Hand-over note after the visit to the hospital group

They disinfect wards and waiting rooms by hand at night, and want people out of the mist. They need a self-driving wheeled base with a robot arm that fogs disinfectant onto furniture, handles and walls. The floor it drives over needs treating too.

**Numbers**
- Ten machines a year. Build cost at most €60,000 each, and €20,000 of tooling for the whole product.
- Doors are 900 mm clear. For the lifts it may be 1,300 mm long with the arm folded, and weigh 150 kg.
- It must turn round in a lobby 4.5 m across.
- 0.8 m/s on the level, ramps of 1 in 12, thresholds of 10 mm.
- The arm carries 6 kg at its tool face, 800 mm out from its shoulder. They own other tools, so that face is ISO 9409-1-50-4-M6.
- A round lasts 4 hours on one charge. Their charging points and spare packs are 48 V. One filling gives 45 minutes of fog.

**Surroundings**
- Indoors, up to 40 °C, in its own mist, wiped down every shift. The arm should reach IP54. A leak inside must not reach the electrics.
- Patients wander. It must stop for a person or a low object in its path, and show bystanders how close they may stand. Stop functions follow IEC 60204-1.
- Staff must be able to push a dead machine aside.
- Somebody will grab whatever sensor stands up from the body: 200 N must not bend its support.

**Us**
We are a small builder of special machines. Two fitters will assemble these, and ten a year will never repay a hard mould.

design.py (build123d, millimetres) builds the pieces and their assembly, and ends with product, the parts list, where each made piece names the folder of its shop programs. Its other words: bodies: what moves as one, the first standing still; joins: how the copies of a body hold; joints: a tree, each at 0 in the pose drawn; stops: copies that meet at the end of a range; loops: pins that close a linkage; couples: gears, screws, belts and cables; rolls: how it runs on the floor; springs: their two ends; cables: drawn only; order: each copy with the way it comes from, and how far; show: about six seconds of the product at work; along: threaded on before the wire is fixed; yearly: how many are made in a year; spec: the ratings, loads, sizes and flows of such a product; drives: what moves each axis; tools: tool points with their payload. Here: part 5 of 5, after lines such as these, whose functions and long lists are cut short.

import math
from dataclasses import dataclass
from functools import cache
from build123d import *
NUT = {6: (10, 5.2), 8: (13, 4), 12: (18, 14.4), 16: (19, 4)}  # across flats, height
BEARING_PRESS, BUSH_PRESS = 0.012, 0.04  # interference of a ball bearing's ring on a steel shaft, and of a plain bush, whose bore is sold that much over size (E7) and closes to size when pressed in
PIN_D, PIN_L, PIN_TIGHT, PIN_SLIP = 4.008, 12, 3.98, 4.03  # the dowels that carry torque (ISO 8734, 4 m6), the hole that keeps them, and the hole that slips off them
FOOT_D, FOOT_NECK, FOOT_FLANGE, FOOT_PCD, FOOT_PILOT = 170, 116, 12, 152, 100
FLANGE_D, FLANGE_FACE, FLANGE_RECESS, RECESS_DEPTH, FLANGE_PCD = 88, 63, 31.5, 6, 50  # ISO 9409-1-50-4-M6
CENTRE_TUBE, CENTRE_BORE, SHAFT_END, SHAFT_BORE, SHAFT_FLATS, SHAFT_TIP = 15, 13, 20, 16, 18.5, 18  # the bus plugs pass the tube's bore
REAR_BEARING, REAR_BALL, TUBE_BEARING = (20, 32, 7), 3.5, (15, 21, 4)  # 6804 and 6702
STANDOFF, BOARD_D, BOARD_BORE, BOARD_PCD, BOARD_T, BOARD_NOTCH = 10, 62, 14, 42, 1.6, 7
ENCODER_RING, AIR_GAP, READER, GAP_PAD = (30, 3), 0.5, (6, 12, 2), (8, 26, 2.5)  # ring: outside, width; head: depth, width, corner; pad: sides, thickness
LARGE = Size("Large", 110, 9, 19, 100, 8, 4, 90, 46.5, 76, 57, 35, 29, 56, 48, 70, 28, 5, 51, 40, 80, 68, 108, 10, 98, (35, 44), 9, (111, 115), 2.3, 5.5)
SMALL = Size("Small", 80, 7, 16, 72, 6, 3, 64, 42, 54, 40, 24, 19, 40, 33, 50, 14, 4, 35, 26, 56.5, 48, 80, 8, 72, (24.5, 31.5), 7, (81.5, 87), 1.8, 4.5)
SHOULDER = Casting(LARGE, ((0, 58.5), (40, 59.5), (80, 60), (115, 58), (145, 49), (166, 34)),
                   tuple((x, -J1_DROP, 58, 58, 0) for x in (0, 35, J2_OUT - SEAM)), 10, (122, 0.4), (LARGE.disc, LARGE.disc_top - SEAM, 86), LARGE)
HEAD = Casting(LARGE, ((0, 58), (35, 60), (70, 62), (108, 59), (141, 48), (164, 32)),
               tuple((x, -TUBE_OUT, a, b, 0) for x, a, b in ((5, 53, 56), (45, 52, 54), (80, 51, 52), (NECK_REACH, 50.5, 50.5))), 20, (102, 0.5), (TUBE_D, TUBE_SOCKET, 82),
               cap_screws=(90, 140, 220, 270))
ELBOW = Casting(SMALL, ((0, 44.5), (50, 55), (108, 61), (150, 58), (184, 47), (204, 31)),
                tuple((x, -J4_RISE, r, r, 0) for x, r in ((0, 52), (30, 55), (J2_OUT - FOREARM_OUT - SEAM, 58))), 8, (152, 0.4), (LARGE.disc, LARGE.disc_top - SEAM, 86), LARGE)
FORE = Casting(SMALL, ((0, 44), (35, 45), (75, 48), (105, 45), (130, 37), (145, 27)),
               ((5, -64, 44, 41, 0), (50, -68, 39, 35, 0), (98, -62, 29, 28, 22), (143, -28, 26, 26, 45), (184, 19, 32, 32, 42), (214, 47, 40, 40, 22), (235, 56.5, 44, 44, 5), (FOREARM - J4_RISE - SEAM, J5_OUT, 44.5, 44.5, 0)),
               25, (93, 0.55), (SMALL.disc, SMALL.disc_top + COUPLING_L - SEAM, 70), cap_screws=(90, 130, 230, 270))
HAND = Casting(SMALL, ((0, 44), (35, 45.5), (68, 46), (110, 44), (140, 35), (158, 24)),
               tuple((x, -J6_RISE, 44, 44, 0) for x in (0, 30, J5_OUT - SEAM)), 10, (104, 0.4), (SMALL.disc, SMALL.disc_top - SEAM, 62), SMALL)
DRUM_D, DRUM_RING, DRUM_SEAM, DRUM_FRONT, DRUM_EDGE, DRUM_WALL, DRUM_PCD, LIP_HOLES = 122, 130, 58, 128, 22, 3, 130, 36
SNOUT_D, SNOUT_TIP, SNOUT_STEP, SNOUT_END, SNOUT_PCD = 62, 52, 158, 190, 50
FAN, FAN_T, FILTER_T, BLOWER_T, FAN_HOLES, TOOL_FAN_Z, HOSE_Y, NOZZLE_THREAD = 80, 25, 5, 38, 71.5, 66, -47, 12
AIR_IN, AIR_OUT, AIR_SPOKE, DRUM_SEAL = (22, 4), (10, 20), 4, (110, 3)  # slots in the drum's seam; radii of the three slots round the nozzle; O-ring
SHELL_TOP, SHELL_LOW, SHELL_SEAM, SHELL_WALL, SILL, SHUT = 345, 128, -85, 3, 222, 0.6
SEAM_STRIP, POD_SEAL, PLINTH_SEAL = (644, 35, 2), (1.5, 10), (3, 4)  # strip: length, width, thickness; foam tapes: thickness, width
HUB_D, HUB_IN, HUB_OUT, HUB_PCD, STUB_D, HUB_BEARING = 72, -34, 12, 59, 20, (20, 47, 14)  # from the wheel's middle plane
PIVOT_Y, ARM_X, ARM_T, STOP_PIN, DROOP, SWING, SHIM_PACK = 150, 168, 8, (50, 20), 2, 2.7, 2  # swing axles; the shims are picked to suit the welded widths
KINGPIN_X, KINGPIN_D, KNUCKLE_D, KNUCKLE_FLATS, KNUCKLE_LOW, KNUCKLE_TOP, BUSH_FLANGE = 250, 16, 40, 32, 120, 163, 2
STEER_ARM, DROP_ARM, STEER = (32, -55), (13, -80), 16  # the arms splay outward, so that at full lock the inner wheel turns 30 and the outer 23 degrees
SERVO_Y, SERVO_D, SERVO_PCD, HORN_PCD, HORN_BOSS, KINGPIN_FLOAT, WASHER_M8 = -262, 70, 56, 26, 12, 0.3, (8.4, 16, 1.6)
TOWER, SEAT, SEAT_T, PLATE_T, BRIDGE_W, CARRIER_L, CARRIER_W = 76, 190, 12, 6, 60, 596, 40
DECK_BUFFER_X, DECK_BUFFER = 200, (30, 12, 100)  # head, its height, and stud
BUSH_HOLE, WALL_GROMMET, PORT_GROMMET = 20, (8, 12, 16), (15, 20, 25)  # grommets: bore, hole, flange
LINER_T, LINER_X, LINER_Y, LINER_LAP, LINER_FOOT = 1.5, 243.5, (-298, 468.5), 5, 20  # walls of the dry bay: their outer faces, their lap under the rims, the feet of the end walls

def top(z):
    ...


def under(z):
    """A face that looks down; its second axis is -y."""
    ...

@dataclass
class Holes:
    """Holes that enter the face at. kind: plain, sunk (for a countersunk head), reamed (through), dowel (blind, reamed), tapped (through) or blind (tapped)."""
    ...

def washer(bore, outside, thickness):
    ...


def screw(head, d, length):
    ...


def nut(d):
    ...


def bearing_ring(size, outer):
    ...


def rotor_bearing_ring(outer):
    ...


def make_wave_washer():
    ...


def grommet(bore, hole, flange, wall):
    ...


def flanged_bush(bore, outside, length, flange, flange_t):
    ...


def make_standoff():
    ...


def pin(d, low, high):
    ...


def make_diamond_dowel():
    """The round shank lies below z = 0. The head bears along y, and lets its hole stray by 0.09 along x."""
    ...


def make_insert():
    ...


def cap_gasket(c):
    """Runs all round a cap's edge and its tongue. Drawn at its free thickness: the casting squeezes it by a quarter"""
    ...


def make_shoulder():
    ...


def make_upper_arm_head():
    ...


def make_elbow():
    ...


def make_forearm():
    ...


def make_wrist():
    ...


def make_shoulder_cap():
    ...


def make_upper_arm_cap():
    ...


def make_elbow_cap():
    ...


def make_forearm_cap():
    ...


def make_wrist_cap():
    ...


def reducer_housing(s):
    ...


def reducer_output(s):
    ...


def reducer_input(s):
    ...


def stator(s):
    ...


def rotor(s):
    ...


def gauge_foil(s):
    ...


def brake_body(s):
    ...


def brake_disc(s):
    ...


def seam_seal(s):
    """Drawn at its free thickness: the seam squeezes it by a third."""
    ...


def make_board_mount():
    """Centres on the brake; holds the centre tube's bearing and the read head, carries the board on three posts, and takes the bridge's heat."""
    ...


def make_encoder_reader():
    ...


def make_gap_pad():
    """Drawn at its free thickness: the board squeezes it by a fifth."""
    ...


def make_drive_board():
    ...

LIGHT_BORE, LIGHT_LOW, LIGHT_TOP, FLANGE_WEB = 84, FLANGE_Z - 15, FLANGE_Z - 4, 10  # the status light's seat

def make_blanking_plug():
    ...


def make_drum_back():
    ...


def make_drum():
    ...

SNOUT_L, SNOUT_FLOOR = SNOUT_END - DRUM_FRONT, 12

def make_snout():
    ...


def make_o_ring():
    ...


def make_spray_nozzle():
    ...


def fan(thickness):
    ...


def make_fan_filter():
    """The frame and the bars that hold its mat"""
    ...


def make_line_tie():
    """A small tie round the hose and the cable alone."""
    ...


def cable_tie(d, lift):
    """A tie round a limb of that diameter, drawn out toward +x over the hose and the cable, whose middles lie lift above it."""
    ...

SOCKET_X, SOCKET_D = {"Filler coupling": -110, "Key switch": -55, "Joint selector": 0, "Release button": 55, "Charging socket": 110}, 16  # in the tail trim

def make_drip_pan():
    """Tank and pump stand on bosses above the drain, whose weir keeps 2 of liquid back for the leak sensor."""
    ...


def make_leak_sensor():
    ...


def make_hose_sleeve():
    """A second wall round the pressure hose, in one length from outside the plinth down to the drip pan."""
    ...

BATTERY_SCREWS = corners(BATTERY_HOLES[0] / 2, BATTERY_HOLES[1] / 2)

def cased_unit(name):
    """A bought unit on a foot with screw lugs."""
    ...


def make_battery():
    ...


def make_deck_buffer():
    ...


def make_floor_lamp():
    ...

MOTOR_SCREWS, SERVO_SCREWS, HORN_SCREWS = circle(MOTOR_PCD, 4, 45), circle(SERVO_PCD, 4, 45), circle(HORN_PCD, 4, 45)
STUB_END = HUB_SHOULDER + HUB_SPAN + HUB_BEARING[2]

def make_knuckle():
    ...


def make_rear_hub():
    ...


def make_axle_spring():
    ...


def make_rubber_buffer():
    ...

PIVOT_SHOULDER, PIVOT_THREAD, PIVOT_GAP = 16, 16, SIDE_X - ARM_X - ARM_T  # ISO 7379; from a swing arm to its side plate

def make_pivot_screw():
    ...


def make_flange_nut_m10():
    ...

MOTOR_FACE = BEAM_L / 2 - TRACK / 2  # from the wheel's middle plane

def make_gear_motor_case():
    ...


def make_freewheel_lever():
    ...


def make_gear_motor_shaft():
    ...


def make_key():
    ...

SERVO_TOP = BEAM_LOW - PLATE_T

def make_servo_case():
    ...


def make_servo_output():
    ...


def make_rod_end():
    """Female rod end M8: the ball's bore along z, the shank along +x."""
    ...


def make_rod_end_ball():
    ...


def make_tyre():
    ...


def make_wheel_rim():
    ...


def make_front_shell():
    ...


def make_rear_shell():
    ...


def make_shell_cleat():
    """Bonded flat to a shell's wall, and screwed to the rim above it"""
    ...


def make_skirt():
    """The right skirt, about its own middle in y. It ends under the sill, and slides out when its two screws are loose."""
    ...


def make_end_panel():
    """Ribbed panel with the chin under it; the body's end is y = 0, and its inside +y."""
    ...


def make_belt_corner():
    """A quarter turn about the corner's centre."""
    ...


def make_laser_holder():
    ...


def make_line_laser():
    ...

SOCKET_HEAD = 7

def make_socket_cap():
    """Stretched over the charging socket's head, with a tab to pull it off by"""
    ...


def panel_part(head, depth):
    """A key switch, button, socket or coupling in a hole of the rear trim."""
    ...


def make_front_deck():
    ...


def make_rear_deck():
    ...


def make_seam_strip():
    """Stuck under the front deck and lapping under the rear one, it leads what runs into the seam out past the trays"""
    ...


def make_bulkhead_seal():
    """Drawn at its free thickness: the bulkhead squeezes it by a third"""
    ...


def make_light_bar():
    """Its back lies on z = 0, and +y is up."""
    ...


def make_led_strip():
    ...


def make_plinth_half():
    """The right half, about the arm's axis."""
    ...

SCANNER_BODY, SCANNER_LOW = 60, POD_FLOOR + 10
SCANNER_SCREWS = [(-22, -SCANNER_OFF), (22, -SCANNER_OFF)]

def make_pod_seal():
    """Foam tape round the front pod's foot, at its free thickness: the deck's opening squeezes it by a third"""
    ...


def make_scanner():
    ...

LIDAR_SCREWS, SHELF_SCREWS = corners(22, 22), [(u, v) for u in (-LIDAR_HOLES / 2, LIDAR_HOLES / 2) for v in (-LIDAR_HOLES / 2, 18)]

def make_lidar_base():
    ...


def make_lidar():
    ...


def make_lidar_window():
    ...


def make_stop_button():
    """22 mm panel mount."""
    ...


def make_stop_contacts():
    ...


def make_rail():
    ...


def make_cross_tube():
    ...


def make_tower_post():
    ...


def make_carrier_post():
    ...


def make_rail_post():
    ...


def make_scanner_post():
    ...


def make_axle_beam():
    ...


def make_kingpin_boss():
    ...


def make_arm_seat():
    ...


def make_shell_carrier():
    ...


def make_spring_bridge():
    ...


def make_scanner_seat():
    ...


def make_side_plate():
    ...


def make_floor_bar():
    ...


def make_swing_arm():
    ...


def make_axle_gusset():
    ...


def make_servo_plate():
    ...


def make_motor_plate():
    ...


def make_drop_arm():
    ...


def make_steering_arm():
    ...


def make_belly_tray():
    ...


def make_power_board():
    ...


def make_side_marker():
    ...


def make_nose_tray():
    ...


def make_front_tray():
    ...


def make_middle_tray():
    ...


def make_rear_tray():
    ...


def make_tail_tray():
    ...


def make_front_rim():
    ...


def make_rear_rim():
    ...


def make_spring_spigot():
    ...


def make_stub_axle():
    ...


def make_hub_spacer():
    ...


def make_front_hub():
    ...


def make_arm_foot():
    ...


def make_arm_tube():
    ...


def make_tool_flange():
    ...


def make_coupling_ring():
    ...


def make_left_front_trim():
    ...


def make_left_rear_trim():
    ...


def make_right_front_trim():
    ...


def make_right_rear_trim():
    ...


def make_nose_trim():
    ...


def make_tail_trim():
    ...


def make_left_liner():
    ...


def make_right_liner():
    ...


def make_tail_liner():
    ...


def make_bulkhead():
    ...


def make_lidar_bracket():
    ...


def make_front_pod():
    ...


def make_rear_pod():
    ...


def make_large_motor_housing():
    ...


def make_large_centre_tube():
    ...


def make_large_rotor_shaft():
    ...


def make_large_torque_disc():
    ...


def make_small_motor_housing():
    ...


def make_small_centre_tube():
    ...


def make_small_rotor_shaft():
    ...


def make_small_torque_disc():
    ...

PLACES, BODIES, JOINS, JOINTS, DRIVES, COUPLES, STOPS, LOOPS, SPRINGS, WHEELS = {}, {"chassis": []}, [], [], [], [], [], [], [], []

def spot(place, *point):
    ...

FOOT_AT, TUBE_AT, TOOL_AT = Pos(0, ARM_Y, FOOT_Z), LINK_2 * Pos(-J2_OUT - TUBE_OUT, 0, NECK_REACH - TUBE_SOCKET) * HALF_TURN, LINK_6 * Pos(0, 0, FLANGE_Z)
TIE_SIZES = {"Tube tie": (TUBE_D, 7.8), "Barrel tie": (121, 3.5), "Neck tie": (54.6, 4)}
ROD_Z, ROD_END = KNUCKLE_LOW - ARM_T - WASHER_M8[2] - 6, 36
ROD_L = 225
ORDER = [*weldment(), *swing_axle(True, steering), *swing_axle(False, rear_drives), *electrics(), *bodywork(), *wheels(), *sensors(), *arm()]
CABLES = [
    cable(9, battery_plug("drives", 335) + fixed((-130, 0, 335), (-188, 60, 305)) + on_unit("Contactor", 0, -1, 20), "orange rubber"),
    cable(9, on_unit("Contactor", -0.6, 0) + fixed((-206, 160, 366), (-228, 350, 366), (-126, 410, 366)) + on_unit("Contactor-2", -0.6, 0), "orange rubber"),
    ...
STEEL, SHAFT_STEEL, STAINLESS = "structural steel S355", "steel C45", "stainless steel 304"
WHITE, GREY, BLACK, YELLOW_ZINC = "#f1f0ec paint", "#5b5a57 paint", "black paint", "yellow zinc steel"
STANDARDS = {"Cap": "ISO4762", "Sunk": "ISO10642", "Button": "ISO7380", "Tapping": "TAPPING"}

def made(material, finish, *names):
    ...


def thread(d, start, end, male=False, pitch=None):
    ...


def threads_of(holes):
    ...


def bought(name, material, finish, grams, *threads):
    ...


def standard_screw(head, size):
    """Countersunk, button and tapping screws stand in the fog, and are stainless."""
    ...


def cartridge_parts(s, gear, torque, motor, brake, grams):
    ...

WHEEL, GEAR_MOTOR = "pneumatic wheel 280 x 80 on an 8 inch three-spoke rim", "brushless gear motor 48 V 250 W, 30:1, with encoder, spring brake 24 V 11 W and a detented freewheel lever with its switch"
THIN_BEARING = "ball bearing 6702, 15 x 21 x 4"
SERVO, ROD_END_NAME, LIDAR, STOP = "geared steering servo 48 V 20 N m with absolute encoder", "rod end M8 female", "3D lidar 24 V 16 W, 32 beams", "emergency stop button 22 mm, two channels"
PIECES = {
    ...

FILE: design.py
    **made("PA12", WHITE, "Shoulder cap", "Upper arm cap", "Elbow cap", "Forearm cap", "Wrist cap", "Drum", "Drum back", "Plinth half", "Front pod", "Rear pod", "Belt corner"),
    **made("PA12", GREY, "Skirt", "End panel"), **made("PA12", BLACK, "Laser holder"), **made("PA12", "#4a4a4a plastic", "Shell cleat", "Drip pan"), **made("ABS", GREY, "Front shell", "Rear shell"), **made("ABS", WHITE, "Front deck", "Rear deck"),
    **made(STAINLESS, "chrome", "Left front trim", "Left rear trim", "Right front trim", "Right rear trim", "Nose trim", "Tail trim"),
    **made("acrylic", "#b3150f plastic", "Light bar"), **made("acrylic", "#4a1410 plastic", "Side marker"), **made("FR4", "green plastic", "Drive board", "Power board"),
    **cartridge_parts(LARGE, 25, "high-torque type, 140 N m mean and 204 N m peak", "1.9 N m 3000 rpm", "5 W 1.6 N m", (1050, 330, 170, 370, 123, 260, 25, 1, 2)),
    **cartridge_parts(SMALL, 17, "39 N m mean and 54 N m peak", "0.42 N m 3800 rpm", "2.5 W 0.4 N m", (480, 150, 75, 112, 49, 130, 10, 1, 2)),
    "Motor encoder ring": bought("magnetic encoder ring 18 x 30", "steel", "blackened steel", 9), "Output encoder ring": bought("magnetic encoder ring 15 x 30", "steel", "blackened steel", 10),
    "Encoder reader": bought("twin read head for magnetic rings, 20 bit, 3.3 V", "PA6", "black plastic", 2), "Gap pad": bought("thermal gap pad 8 x 26 x 2.5, 6 W/m K, self-adhesive", "silicone", "#8fa3b8 rubber", 1.5),
    "Tube bearing inner ring": bought(THIN_BEARING, "bearing steel 100Cr6", "ground steel", 1.3), "Tube bearing outer ring": bought(THIN_BEARING, "bearing steel 100Cr6", "ground steel", 2.1),
    "Status ring": bought("LED status ring 24 V 1 W with CAN input, terminated with 120 ohm", "PC", "#f0dcd8 plastic", 6),
    "Spray nozzle": bought("fog nozzle M12, orifice 0.3, 50 ml/min at 6 bar, with anti-drip valve and push-in for a 6 mm hose", "stainless steel", "blackened steel", 26, thread(NOZZLE_THREAD, (0, 0, 0), (0, 0, -SNOUT_FLOOR), True)),
    "Fan": bought("fan 80 x 25 with finger guards, 24 V 2 W", "PBT-GF30", "black plastic", 85), "Fan filter": bought("fan filter 80 x 5 with a washable mat", "PP", "black plastic", 12),
    "Blower": bought("high-pressure fan 80 x 38 with finger guards, IP55, 24 V 18 W, 480 Pa", "PBT-GF30", "black plastic", 200), "Drum seal": {"bought": "ORING {}x{}".format(*DRUM_SEAL), "material": "rubber EPDM"},
    **{name: {**bought(f"cable tie {size}", "PA6", "black plastic", 2), "flexible": True} for name, size in zip([*TIE_SIZES, "Line tie"], ("4.8 x 370", "4.8 x 430", "4.8 x 250", "3.6 x 100"))},
    "Seam strip": bought("self-adhesive rubber strip 35 x 2", "rubber EPDM", "black rubber", 55), "Pod seal": bought("self-adhesive foam tape 10 x 1.5", "EPDM foam", "black rubber", 1),
    "Plinth seal": bought("self-adhesive foam tape 4 x 3", "EPDM foam", "#d8d8d4 rubber", 1), "Pivot shims": bought("pack of shim rings DIN 988, 12 x 18 x 2", "steel", "steel", 2),
    **{f"{link} gasket": bought("self-adhesive foam tape 2 x 2 with a PTFE skin", "EPDM foam", "#d8d8d4 rubber", 0.3) for link in ("Shoulder", "Upper arm", "Elbow", "Forearm", "Wrist")},
    "Wave washer": {**bought("wave spring washer for a bearing seat of 32, 31.6 x 26.4 x 0.4, free height 3, 50 N at 1.6", "spring steel", "bright steel", 0.74), "flexible": True},
    "Gear motor case": bought(GEAR_MOTOR, "aluminium", BLACK, 3300, *threads_of(Holes(top(MOTOR_FACE), MOTOR_SCREWS, 8, 14))),
    "Gear motor shaft": bought(GEAR_MOTOR, "steel", "steel", 400, *threads_of(Holes(top(STUB_END - 1), [(0, 0)], 8, 19))),
    "Freewheel lever": bought(GEAR_MOTOR, "steel", "#c8201a plastic", 30),
    "Servo case": bought(SERVO, "aluminium", BLACK, 750, *threads_of(Holes(top(SERVO_TOP), SERVO_SCREWS, 6, 12))),
    "Servo output": bought(SERVO, "steel", "steel", 110, *threads_of(Holes(under(KNUCKLE_LOW), HORN_SCREWS, 5, 10))),
    "Rod end": bought(ROD_END_NAME, "steel", "zinc steel", 32, thread(8, (ROD_END, 0, 0), (20, 0, 0))), "Rod end ball": bought(ROD_END_NAME, "steel", "steel", 8),
    "Wheel rim": bought(WHEEL, "aluminium", "#c4c6c8 paint", 1250), "Tyre": bought(WHEEL, "rubber", "black rubber", 1350),
    "Pivot bush": bought("flanged plain bush 12 x 16 x 8, bore E7", "bronze", "bronze", 9), "Kingpin bush": bought("flanged plain bush 16 x 20 x 16, bore E7", "bronze", "bronze", 20),
    "Pivot screw": bought("shoulder screw ISO 7379 12 x 16, M10", "steel", "blackened steel", 37, thread(10, (0, 0, -PIVOT_SHOULDER), (0, 0, -PIVOT_SHOULDER - PIVOT_THREAD), True)),
    "Flange nut M10": bought("serrated flange nut M10, DIN 6923", "steel", "zinc steel", 11, thread(10, (0, 0, 0), (0, 0, 10))),
    "Hardened dowel": bought("hardened dowel pin 4 m6 x 12, steel, ISO 8734", "hardened steel, 60 HRC", "ground steel", 1.2),
    "Diamond dowel": bought("hardened diamond dowel pin 4 x 12, shank m6, head g6", "hardened steel, 60 HRC", "ground steel", 1),
    "Deck buffer": bought("adjustable rubber buffer 30 with stud M6 x 100", "rubber NR", "black rubber", 30, thread(6, (0, 0, -DECK_BUFFER[1]), (0, 0, -sum(DECK_BUFFER[1:])), True)),
    "Rubber buffer": bought("rubber buffer 22 x 46 with M6 stud", "rubber NR", "black rubber", 22, thread(6, (0, 0, 0), (0, 0, PLATE_T), True)),
    "Key": bought("parallel key DIN 6885 6 x 6 x 28", "steel", "steel", 7), "Thick washer M8": bought("thick washer DIN 6340 M8", "steel", "zinc steel", 11),
    "Thick washer M12": bought("thick washer DIN 7349 M12", "steel", "zinc steel", 27), "Large washer M6": bought("large washer ISO 7093 M6", "steel", "zinc steel", 3),
    "Grommet": bought("rubber grommet for a 20 mm hole, 20 x 15, 3 mm panel", "rubber EPDM", "black rubber", 2), "Cable bush": bought("rubber cable bush 14 x 20", "rubber EPDM", "black rubber", 2),
    "Blanking plug": bought("rubber blanking plug for a hole of 16", "rubber EPDM", "black rubber", 2),
    "Wall grommet": bought("rubber grommet for a 12 mm hole, 12 x 8, 1.5 mm panel", "rubber EPDM", "black rubber", 1) | {"flexible": True},
    "Socket cap": bought("rubber sealing cap for a 16 mm socket", "rubber EPDM", "black rubber", 2),
    "Bulkhead seal": bought("self-adhesive foam tape 9 x 6", "EPDM foam", "black rubber", 5), "Hose sleeve": {**bought("PA12 tube 8 x 6.5", "PA12", "black plastic", 12), "flexible": True},
    "Leak sensor": bought("conductive leak probe 5 V, potted, with a two-core lead", "ABS", "black plastic", 8), "Charge diode": bought("ideal diode module 80 V 20 A, potted", "aluminium", BLACK, 50),
    "Radar": bought("safety radar 60 GHz, 24 V 3 W, PL d, IP67, field 100 x 40 degrees, with two safe outputs", "PC", "#e3c21c plastic", 160),
    "Standoff": bought("hexagon standoff M3 x 10, male-female", "brass", "brass", 2, thread(3, (0, 0, 0), (0, 0, -6), True), thread(3, (0, 0, STANDOFF), (0, 0, STANDOFF - 7))),
    "Battery": bought("lithium battery pack 48 V 35 Ah with protection, thermistor, remote switch input and three fused, sealed plugs", "ABS", "#23364f plastic", 14000, *threads_of(Holes(under(0), BATTERY_SCREWS, 6, 12))),
    "Tank": bought("disinfectant tank 2.6 l with vent, float shut-off, dip tube and level sender", "HDPE", "#e8e6dc plastic", 500), "Pump": bought("diaphragm pump 24 V 15 W, with a pressure switch at 6 bar", "PP", "black plastic", 310),
    "Computer": bought("fanless computer 24 V 45 W", "aluminium", BLACK, 1300), "Converter": bought("DC converter 48 V to 24 V 300 W", "aluminium", "aluminium", 520),
    "Arm controller": bought("arm controller 48 V 15 A with brake chopper, 24 V logic input, CAN terminated with 120 ohm, safe stop and two-channel standstill monitoring", "aluminium", "#8c8f93 paint", 4600), "Contactor": bought("safety contactor 48 V 80 A, coil 24 V 7 W, with mirror contact and precharge", "PA6", "black plastic", 340),
    "Safety controller": bought("safety controller 24 V 5 W, two channels, with inputs for two scanners, two radars and the charging pilot, two separately fed brake outputs, delayed outputs and contactor monitoring", "PA6", "#e3c21c plastic", 220), "Wheel drive": bought("servo drive 48 V, two axes of 10 A, with 24 V logic input, safe torque off, brake outputs and a fused 5 A output", "aluminium", BLACK, 620),
    "Floor lamp": bought("UV LED bar 24 V 10 W", "aluminium", "#7a3cff plastic", 110), "LED strip": bought("red LED strip 24 V 3 W", "PC", "#e02010 plastic", 12),
    "Line laser": bought("red line laser module 24 V, class 2", "aluminium", BLACK, 30),
    "Scanner": bought("2D safety laser scanner 24 V 4 W", "PC", "black plastic", 280, *threads_of(Holes(under(SCANNER_LOW), [(u, 0) for u, _ in SCANNER_SCREWS], 3, 8))),
    "Lidar": bought(LIDAR, "aluminium", "aluminium", 430, *threads_of(Holes(under(0), LIDAR_SCREWS, 3, 7))), "Lidar window": bought(LIDAR, "PC", "black plastic", 15),

    "Stop button": bought(STOP, "PA6", "#c8201a plastic", 20, thread(22, (0, 0, 0), (0, 0, -15), True, 1.5)), "Stop contacts": bought(STOP, "PA6", "black plastic", 35, thread(22, (0, 0, -SHELL_WALL), (0, 0, -16), pitch=1.5)),
    **{name: bought(what, "brass", "chrome", 25, thread(SOCKET_D, (0, 0, 0), (0, 0, -12), True, 1))
       for name, what in (("Key switch", "key switch 16 mm, 60 V 2 A"), ("Charging socket", "charging socket 16 mm, 60 V 10 A, with two pilot contacts"), ("Release button", "key-locked push button 16 mm, 24 V 2 A, two channels"),
                          ("Joint selector", "rotary switch 16 mm, 24 V 0.1 A, off and six ways"), ("Filler coupling", "self-closing quick coupling 16 mm for an 8 mm hose"))},
    "Panel nut": bought("panel nut M16 x 1", "brass", "chrome", 4, thread(SOCKET_D, (0, 0, 0), (0, 0, NUT[16][1]), pitch=1)),
    **{f"{where} bearing {which} ring": {"bought": f"BEARING {size}"} for where, size in (("Rotor", 6804), ("Hub", 6204)) for which in ("inner", "outer")},
    **{name: {"bought": standard} for name, standard in (("Nut M6", "ISO4032 M6"), ("Lock nut M12", "ISO7040 M12"), ("Thin nut M8", "ISO4035 M8"), ("Washer M12", "ISO7089 M12"), ("Washer M8", "ISO7089 M8"),
                                                         ("Tie rod", f"ROD M8x{ROD_L}"), ("Dowel", "ISO2338 6x12"), ("Insert", "INSERT M3x4"))},
    **{name: standard_screw(*name.split()[::2]) for name in PLACES if name.split()[0] in STANDARDS},
}


def copies(name, piece):
    return [place * piece for place in PLACES[name]]


if __name__ == "__main__":
    assembly = Compound(children=[
        *copies("Rail", make_rail()),  # Rail
        *copies("Cross tube", make_cross_tube()),  # Cross tube
        *copies("Tower post", make_tower_post()),  # Tower post
        *copies("Arm seat", make_arm_seat()),  # Arm seat
        *copies("Shell carrier", make_shell_carrier()),  # Shell carrier
        *copies("Spring bridge", make_spring_bridge()),  # Spring bridge
        *copies("Carrier post", make_carrier_post()),  # Carrier post
        *copies("Rail post", make_rail_post()),  # Rail post
        *copies("Scanner post", make_scanner_post()),  # Scanner post
        *copies("Scanner seat", make_scanner_seat()),  # Scanner seat
        *copies("Cable bush", flanged_bush(14, 20.6, PLATE_T, 24, 1.5)),  # Cable bush
        *copies("Side plate", make_side_plate()),  # Side plate
        *copies("Floor bar", make_floor_bar()),  # Floor bar
        *copies("Axle beam", make_axle_beam()),  # Axle beam
        *copies("Swing arm", make_swing_arm()),  # Swing arm
        *copies("Axle gusset", make_axle_gusset()),  # Axle gusset
        *copies("Spring spigot", make_spring_spigot()),  # Spring spigot
        *copies("Pivot bush", flanged_bush(12 + BUSH_PRESS, 16 + BUSH_PRESS, ARM_T, 22, BUSH_FLANGE - 0.5)),  # Pivot bush
        *copies("Rubber buffer", make_rubber_buffer()),  # Rubber buffer
        *copies("Axle spring", make_axle_spring()),  # Axle spring
        *copies("Cap screw M8x10", screw("Cap", 8, 10)),  # Cap screw M8x10
        *copies("Pivot screw", make_pivot_screw()),  # Pivot screw
        *copies("Pivot shims", washer(12, 18, SHIM_PACK)),  # Pivot shims
        *copies("Washer M8", washer(*WASHER_M8)),  # Washer M8
        *copies("Flange nut M10", make_flange_nut_m10()),  # Flange nut M10
        *copies("Servo case", make_servo_case()),  # Servo case
        *copies("Servo output", make_servo_output()),  # Servo output
        *copies("Drop arm", make_drop_arm()),  # Drop arm
        *copies("Servo plate", make_servo_plate()),  # Servo plate
        *copies("Cap screw M6x16", screw("Cap", 6, 16)),  # Cap screw M6x16
        *copies("Hardened dowel", pin(PIN_D, 0, PIN_L)),  # Hardened dowel
        *copies("Diamond dowel", make_diamond_dowel()),  # Diamond dowel
        *copies("Cap screw M5x16", screw("Cap", 5, 16)),  # Cap screw M5x16
        *copies("Kingpin boss", make_kingpin_boss()),  # Kingpin boss
        *copies("Kingpin bush", flanged_bush(KINGPIN_D + BUSH_PRESS, 20 + BUSH_PRESS, 16, 26, BUSH_FLANGE)),  # Kingpin bush
        *copies("Steering arm", make_steering_arm()),  # Steering arm
        *copies("Front hub", make_front_hub()),  # Front hub
        *copies("Hub bearing inner ring", bearing_ring(HUB_BEARING, False)),  # Hub bearing inner ring
        *copies("Hub bearing outer ring", bearing_ring(HUB_BEARING, True)),  # Hub bearing outer ring
        *copies("Knuckle", make_knuckle()),  # Knuckle
        *copies("Washer M12", washer(13, 24, 2.5)),  # Washer M12
        *copies("Lock nut M12", nut(12)),  # Lock nut M12
        *copies("Stub axle", make_stub_axle()),  # Stub axle
        *copies("Hub spacer", make_hub_spacer()),  # Hub spacer
        *copies("Thick washer M12", washer(13, 30, 6)),  # Thick washer M12
        *copies("Thin nut M8", nut(8)),  # Thin nut M8
        *copies("Rod end", make_rod_end()),  # Rod end
        *copies("Rod end ball", make_rod_end_ball()),  # Rod end ball
        *copies("Tie rod", pin(8, -ROD_L, 0)),  # Tie rod
        *copies("Cap screw M8x20", screw("Cap", 8, 20)),  # Cap screw M8x20
        *copies("Gear motor case", make_gear_motor_case()),  # Gear motor case
        *copies("Gear motor shaft", make_gear_motor_shaft()),  # Gear motor shaft
        *copies("Freewheel lever", make_freewheel_lever()),  # Freewheel lever
        *copies("Motor plate", make_motor_plate()),  # Motor plate
        *copies("Key", make_key()),  # Key
        *copies("Rear hub", make_rear_hub()),  # Rear hub
        *copies("Thick washer M8", washer(8.4, 23, 4)),  # Thick washer M8
        *copies("Nose tray", make_nose_tray()),  # Nose tray
        *copies("Sunk screw M4x10", screw("Sunk", 4, 10)),  # Sunk screw M4x10
        *copies("Front tray", make_front_tray()),  # Front tray
        *copies("Rear tray", make_rear_tray()),  # Rear tray
        *copies("Tail tray", make_tail_tray()),  # Tail tray
        *copies("Middle tray", make_middle_tray()),  # Middle tray
        *copies("Left liner", make_left_liner()),  # Left liner
        *copies("Right liner", make_right_liner()),  # Right liner
        *copies("Tail liner", make_tail_liner()),  # Tail liner
        *copies("Bulkhead", make_bulkhead()),  # Bulkhead
        *copies("Bulkhead seal", make_bulkhead_seal()),  # Bulkhead seal
        *copies("Wall grommet", grommet(*WALL_GROMMET, LINER_T)),  # Wall grommet
        *copies("Button screw M4x6", screw("Button", 4, 6)),  # Button screw M4x6
        *copies("Drip pan", make_drip_pan()),  # Drip pan
        *copies("Leak sensor", make_leak_sensor()),  # Leak sensor
        *copies("Hose sleeve", make_hose_sleeve()),  # Hose sleeve
        *copies("Radar", cased_unit("Radar")),  # Radar
        *copies("Charge diode", cased_unit("Charge diode")),  # Charge diode
        *copies("Tank", cased_unit("Tank")),  # Tank
        *copies("Cap screw M4x8", screw("Cap", 4, 8)),  # Cap screw M4x8
        *copies("Pump", cased_unit("Pump")),  # Pump
        *copies("Computer", cased_unit("Computer")),  # Computer
        *copies("Converter", cased_unit("Converter")),  # Converter
        *copies("Arm controller", cased_unit("Arm controller")),  # Arm controller
        *copies("Contactor", cased_unit("Contactor")),  # Contactor
        *copies("Safety controller", cased_unit("Safety controller")),  # Safety controller
        *copies("Wheel drive", cased_unit("Wheel drive")),  # Wheel drive
        *copies("Fan", fan(FAN_T)),  # Fan
        *copies("Fan filter", make_fan_filter()),  # Fan filter
        *copies("Cap screw M4x35", screw("Cap", 4, 35)),  # Cap screw M4x35
        *copies("Standoff", make_standoff()),  # Standoff
        *copies("Power board", make_power_board()),  # Power board
        *copies("Cap screw M3x6", screw("Cap", 3, 6)),  # Cap screw M3x6
        *copies("Belly tray", make_belly_tray()),  # Belly tray
        *copies("Floor lamp", make_floor_lamp()),  # Floor lamp
        *copies("Button screw M4x12", screw("Button", 4, 12)),  # Button screw M4x12
        *copies("Cap screw M6x12", screw("Cap", 6, 12)),  # Cap screw M6x12
        *copies("Battery", make_battery()),  # Battery
        *copies("Front shell", make_front_shell()),  # Front shell
        *copies("Front rim", make_front_rim()),  # Front rim
        *copies("End panel", make_end_panel()),  # End panel
        *copies("Button screw M5x10", screw("Button", 5, 10)),  # Button screw M5x10
        *copies("Rear shell", make_rear_shell()),  # Rear shell
        *copies("Rear rim", make_rear_rim()),  # Rear rim
        *copies("Shell cleat", make_shell_cleat()),  # Shell cleat
        *copies("Skirt", make_skirt()),  # Skirt
        *copies("Tapping screw 4.2x16", screw("Tapping", 4.2, 16)),  # Tapping screw 4.2x16
        *copies("Deck buffer", make_deck_buffer()),  # Deck buffer
        *copies("Nut M6", nut(6)),  # Nut M6
        *copies("Left rear trim", make_left_rear_trim()),  # Left rear trim
        *copies("Side marker", make_side_marker()),  # Side marker
        *copies("Left front trim", make_left_front_trim()),  # Left front trim
        *copies("Laser holder", make_laser_holder()),  # Laser holder
        *copies("Tapping screw 2.9x9.5", screw("Tapping", 2.9, 9.5)),  # Tapping screw 2.9x9.5
        *copies("Line laser", make_line_laser()),  # Line laser
        *copies("Right rear trim", make_right_rear_trim()),  # Right rear trim
        *copies("Right front trim", make_right_front_trim()),  # Right front trim
        *copies("Nose trim", make_nose_trim()),  # Nose trim
        *copies("Light bar", make_light_bar()),  # Light bar
        *copies("LED strip", make_led_strip()),  # LED strip
        *copies("Filler coupling", panel_part(10, 28)),  # Filler coupling
        *copies("Panel nut", nut(SOCKET_D)),  # Panel nut
        *copies("Key switch", panel_part(4, 28)),  # Key switch
        *copies("Charging socket", panel_part(SOCKET_HEAD, 16)),  # Charging socket
        *copies("Release button", panel_part(3, 24)),  # Release button
        *copies("Joint selector", panel_part(9, 24)),  # Joint selector
        *copies("Socket cap", make_socket_cap()),  # Socket cap
        *copies("Tail trim", make_tail_trim()),  # Tail trim
        *copies("Front deck", make_front_deck()),  # Front deck
        *copies("Seam strip", make_seam_strip()),  # Seam strip
        *copies("Belt corner", make_belt_corner()),  # Belt corner
        *copies("Rear deck", make_rear_deck()),  # Rear deck
        *copies("Stop button", make_stop_button()),  # Stop button
        *copies("Stop contacts", make_stop_contacts()),  # Stop contacts
        *copies("Wheel rim", make_wheel_rim()),  # Wheel rim
        *copies("Tyre", make_tyre()),  # Tyre
        *copies("Cap screw M6x20", screw("Cap", 6, 20)),  # Cap screw M6x20
        *copies("Front pod", make_front_pod()),  # Front pod
        *copies("Scanner", make_scanner()),  # Scanner
        *copies("Cap screw M3x12", screw("Cap", 3, 12)),  # Cap screw M3x12
        *copies("Cap screw M5x65", screw("Cap", 5, 65)),  # Cap screw M5x65
        *copies("Rear pod", make_rear_pod()),  # Rear pod
        *copies("Pod seal", make_pod_seal()),  # Pod seal
        *copies("Lidar base", make_lidar_base()),  # Lidar base
        *copies("Lidar", make_lidar()),  # Lidar
        *copies("Lidar window", make_lidar_window()),  # Lidar window
        *copies("Sunk screw M3x16", screw("Sunk", 3, 16)),  # Sunk screw M3x16
        *copies("Lidar bracket", make_lidar_bracket()),  # Lidar bracket
        *copies("Cap screw M4x12", screw("Cap", 4, 12)),  # Cap screw M4x12
        *copies("Cap screw M5x70", screw("Cap", 5, 70)),  # Cap screw M5x70
        *copies("Shoulder", make_shoulder()),  # Shoulder
        *copies("Upper arm head", make_upper_arm_head()),  # Upper arm head
        *copies("Elbow", make_elbow()),  # Elbow
        *copies("Forearm", make_forearm()),  # Forearm
        *copies("Wrist", make_wrist()),  # Wrist
        *copies("Arm tube", make_arm_tube()),  # Arm tube
        *copies("Large reducer housing", reducer_housing(LARGE)),  # Large reducer housing
        *copies("Large reducer output", reducer_output(LARGE)),  # Large reducer output
        *copies("Large reducer input", reducer_input(LARGE)),  # Large reducer input
        *copies("Large rotor shaft", make_large_rotor_shaft()),  # Large rotor shaft
        *copies("Large motor housing", make_large_motor_housing()),  # Large motor housing
        *copies("Large rotor", rotor(LARGE)),  # Large rotor
        *copies("Large stator", stator(LARGE)),  # Large stator
        *copies("Cap screw M3x8", screw("Cap", 3, 8)),  # Cap screw M3x8
        *copies("Rotor bearing inner ring", rotor_bearing_ring(False)),  # Rotor bearing inner ring
        *copies("Rotor bearing outer ring", rotor_bearing_ring(True)),  # Rotor bearing outer ring
        *copies("Wave washer", make_wave_washer()),  # Wave washer
        *copies("Large brake body", brake_body(LARGE)),  # Large brake body
        *copies("Large brake disc", brake_disc(LARGE)),  # Large brake disc
        *copies("Cap screw M3x70", screw("Cap", 3, 70)),  # Cap screw M3x70
        *copies("Motor encoder ring", washer(SHAFT_TIP + 0.04, *ENCODER_RING)),  # Motor encoder ring
        *copies("Cap screw M4x16", screw("Cap", 4, 16)),  # Cap screw M4x16
        *copies("Large seam seal", seam_seal(LARGE)),  # Large seam seal
        *copies("Large torque disc", make_large_torque_disc()),  # Large torque disc
        *copies("Large centre tube", make_large_centre_tube()),  # Large centre tube
        *copies("Drive board", make_drive_board()),  # Drive board
        *copies("Board mount", make_board_mount()),  # Board mount
        *copies("Tube bearing inner ring", bearing_ring(TUBE_BEARING, False)),  # Tube bearing inner ring
        *copies("Tube bearing outer ring", bearing_ring(TUBE_BEARING, True)),  # Tube bearing outer ring
        *copies("Gap pad", make_gap_pad()),  # Gap pad
        *copies("Large gauge foil", gauge_foil(LARGE)),  # Large gauge foil
        *copies("Output encoder ring", washer(CENTRE_TUBE + 0.04, *ENCODER_RING)),  # Output encoder ring
        *copies("Encoder reader", make_encoder_reader()),  # Encoder reader
        *copies("Arm foot", make_arm_foot()),  # Arm foot
        *copies("Small reducer housing", reducer_housing(SMALL)),  # Small reducer housing
        *copies("Small reducer output", reducer_output(SMALL)),  # Small reducer output
        *copies("Small reducer input", reducer_input(SMALL)),  # Small reducer input
        *copies("Small rotor shaft", make_small_rotor_shaft()),  # Small rotor shaft
        *copies("Small motor housing", make_small_motor_housing()),  # Small motor housing
        *copies("Small rotor", rotor(SMALL)),  # Small rotor
        *copies("Small stator", stator(SMALL)),  # Small stator
        *copies("Small brake body", brake_body(SMALL)),  # Small brake body
        *copies("Small brake disc", brake_disc(SMALL)),  # Small brake disc
        *copies("Cap screw M3x55", screw("Cap", 3, 55)),  # Cap screw M3x55
        *copies("Small seam seal", seam_seal(SMALL)),  # Small seam seal
        *copies("Coupling ring", make_coupling_ring()),  # Coupling ring
        *copies("Small torque disc", make_small_torque_disc()),  # Small torque disc
        *copies("Small centre tube", make_small_centre_tube()),  # Small centre tube
        *copies("Small gauge foil", gauge_foil(SMALL)),  # Small gauge foil
        *copies("Cap screw M3x16", screw("Cap", 3, 16)),  # Cap screw M3x16
        *copies("Sunk screw M4x12", screw("Sunk", 4, 12)),  # Sunk screw M4x12
        *copies("Tool flange", make_tool_flange()),  # Tool flange
        *copies("Status ring", washer(LIGHT_BORE, FLANGE_D, LIGHT_TOP - LIGHT_LOW)),  # Status ring
        *copies("Dowel", pin(6, 0, 12)),  # Dowel
        *copies("Blanking plug", make_blanking_plug()),  # Blanking plug
        *copies("Shoulder cap", make_shoulder_cap()),  # Shoulder cap
        *copies("Insert", make_insert()),  # Insert
        *copies("Sunk screw M3x8", screw("Sunk", 3, 8)),  # Sunk screw M3x8
        *copies("Upper arm cap", make_upper_arm_cap()),  # Upper arm cap
        *copies("Elbow cap", make_elbow_cap()),  # Elbow cap
        *copies("Forearm cap", make_forearm_cap()),  # Forearm cap
        *copies("Wrist cap", make_wrist_cap()),  # Wrist cap
        *copies("Shoulder gasket", cap_gasket(SHOULDER)),  # Shoulder gasket
        *copies("Upper arm gasket", cap_gasket(HEAD)),  # Upper arm gasket
        *copies("Elbow gasket", cap_gasket(ELBOW)),  # Elbow gasket
        *copies("Forearm gasket", cap_gasket(FORE)),  # Forearm gasket
        *copies("Wrist gasket", cap_gasket(HAND)),  # Wrist gasket
        *copies("Cap screw M8x25", screw("Cap", 8, 25)),  # Cap screw M8x25
        *copies("Plinth half", make_plinth_half()),  # Plinth half
        *copies("Plinth seal", washer(FOOT_NECK, FOOT_NECK + 2 * PLINTH_SEAL[0], PLINTH_SEAL[1])),  # Plinth seal
        *copies("Grommet", grommet(*PORT_GROMMET, 3)),  # Grommet
        *copies("Tube tie", cable_tie(*TIE_SIZES["Tube tie"])),  # Tube tie
        *copies("Barrel tie", cable_tie(*TIE_SIZES["Barrel tie"])),  # Barrel tie
        *copies("Neck tie", cable_tie(*TIE_SIZES["Neck tie"])),  # Neck tie
        *copies("Line tie", make_line_tie()),  # Line tie
        *copies("Snout", make_snout()),  # Snout
        *copies("Spray nozzle", make_spray_nozzle()),  # Spray nozzle
        *copies("Button screw M4x10", screw("Button", 4, 10)),  # Button screw M4x10
        *copies("Drum", make_drum()),  # Drum
        *copies("Cap screw M4x10", screw("Cap", 4, 10)),  # Cap screw M4x10
        *copies("Drum back", make_drum_back()),  # Drum back
        *copies("Drum seal", make_o_ring()),  # Drum seal
        *copies("Blower", fan(BLOWER_T)),  # Blower
        *copies("Large washer M6", washer(6.4, 18, 1.6)),  # Large washer M6
        *copies("Tapping screw 4.2x50", screw("Tapping", 4.2, 50)),  # Tapping screw 4.2x50
        *copies("Tapping screw 2.9x13", screw("Tapping", 2.9, 13)),  # Tapping screw 2.9x13
    ])

product = {
    "name": "Mobile disinfection robot with a six-axis arm",
    "yearly": 10,
    "pieces": PIECES,
    "bodies": BODIES,
    "joins": JOINS,
    "joints": JOINTS,
    "stops": STOPS,
    "loops": LOOPS,
    "couples": COUPLES,
    "springs": SPRINGS,
    "cables": CABLES,
    "drives": DRIVES,
    "rolls": {"along": [0, -1, 0], "wheels": WHEELS},
    "tools": [{"on": "Tool flange-1", "at": spot(TOOL_AT, 0, 0, 0), "payload_kg": 6}],
    "order": ORDER,
    "show": [{"move": {"roll": 300, "J2": 35, "J3": -25}, "seconds": 1.3},
             {"move": {"J1": 70, "J2": 75, "J3": -45, "J5": -20, "steering": STEER}, "seconds": 1.3},
             {"light": True, "seconds": 0.3},
             {"move": {"J1": -60, "J4": 60, "J5": 25, "J6": 120, "steering": -STEER}, "seconds": 1.7},
             {"move": {"J1": 0, "J2": 0, "J3": 0, "J4": 0, "J5": 0, "J6": 0, "steering": 0, "roll": 0}, "seconds": 1.5}],
    "spec": {"grams": 125000, "volts": 48, "run_hours": 4, "mates": [["Tool flange-1", "PCD 50"]],
             "flows": [{"of": "air", "bar": 0.004, "in": spot(TOOL_AT, 0, DRUM_D / 2, DRUM_SEAM - AIR_IN[1] / 2), "out": spot(TOOL_AT, -sum(AIR_OUT) / 2, 0, SNOUT_END - 2), "bore": 3},
                       {"of": "water", "bar": 6, "in": spot(TOOL_AT, 0, 0, SNOUT_END - 30), "out": spot(TOOL_AT, 0, 0, SNOUT_END - 1), "bore": 0.3}]},
}
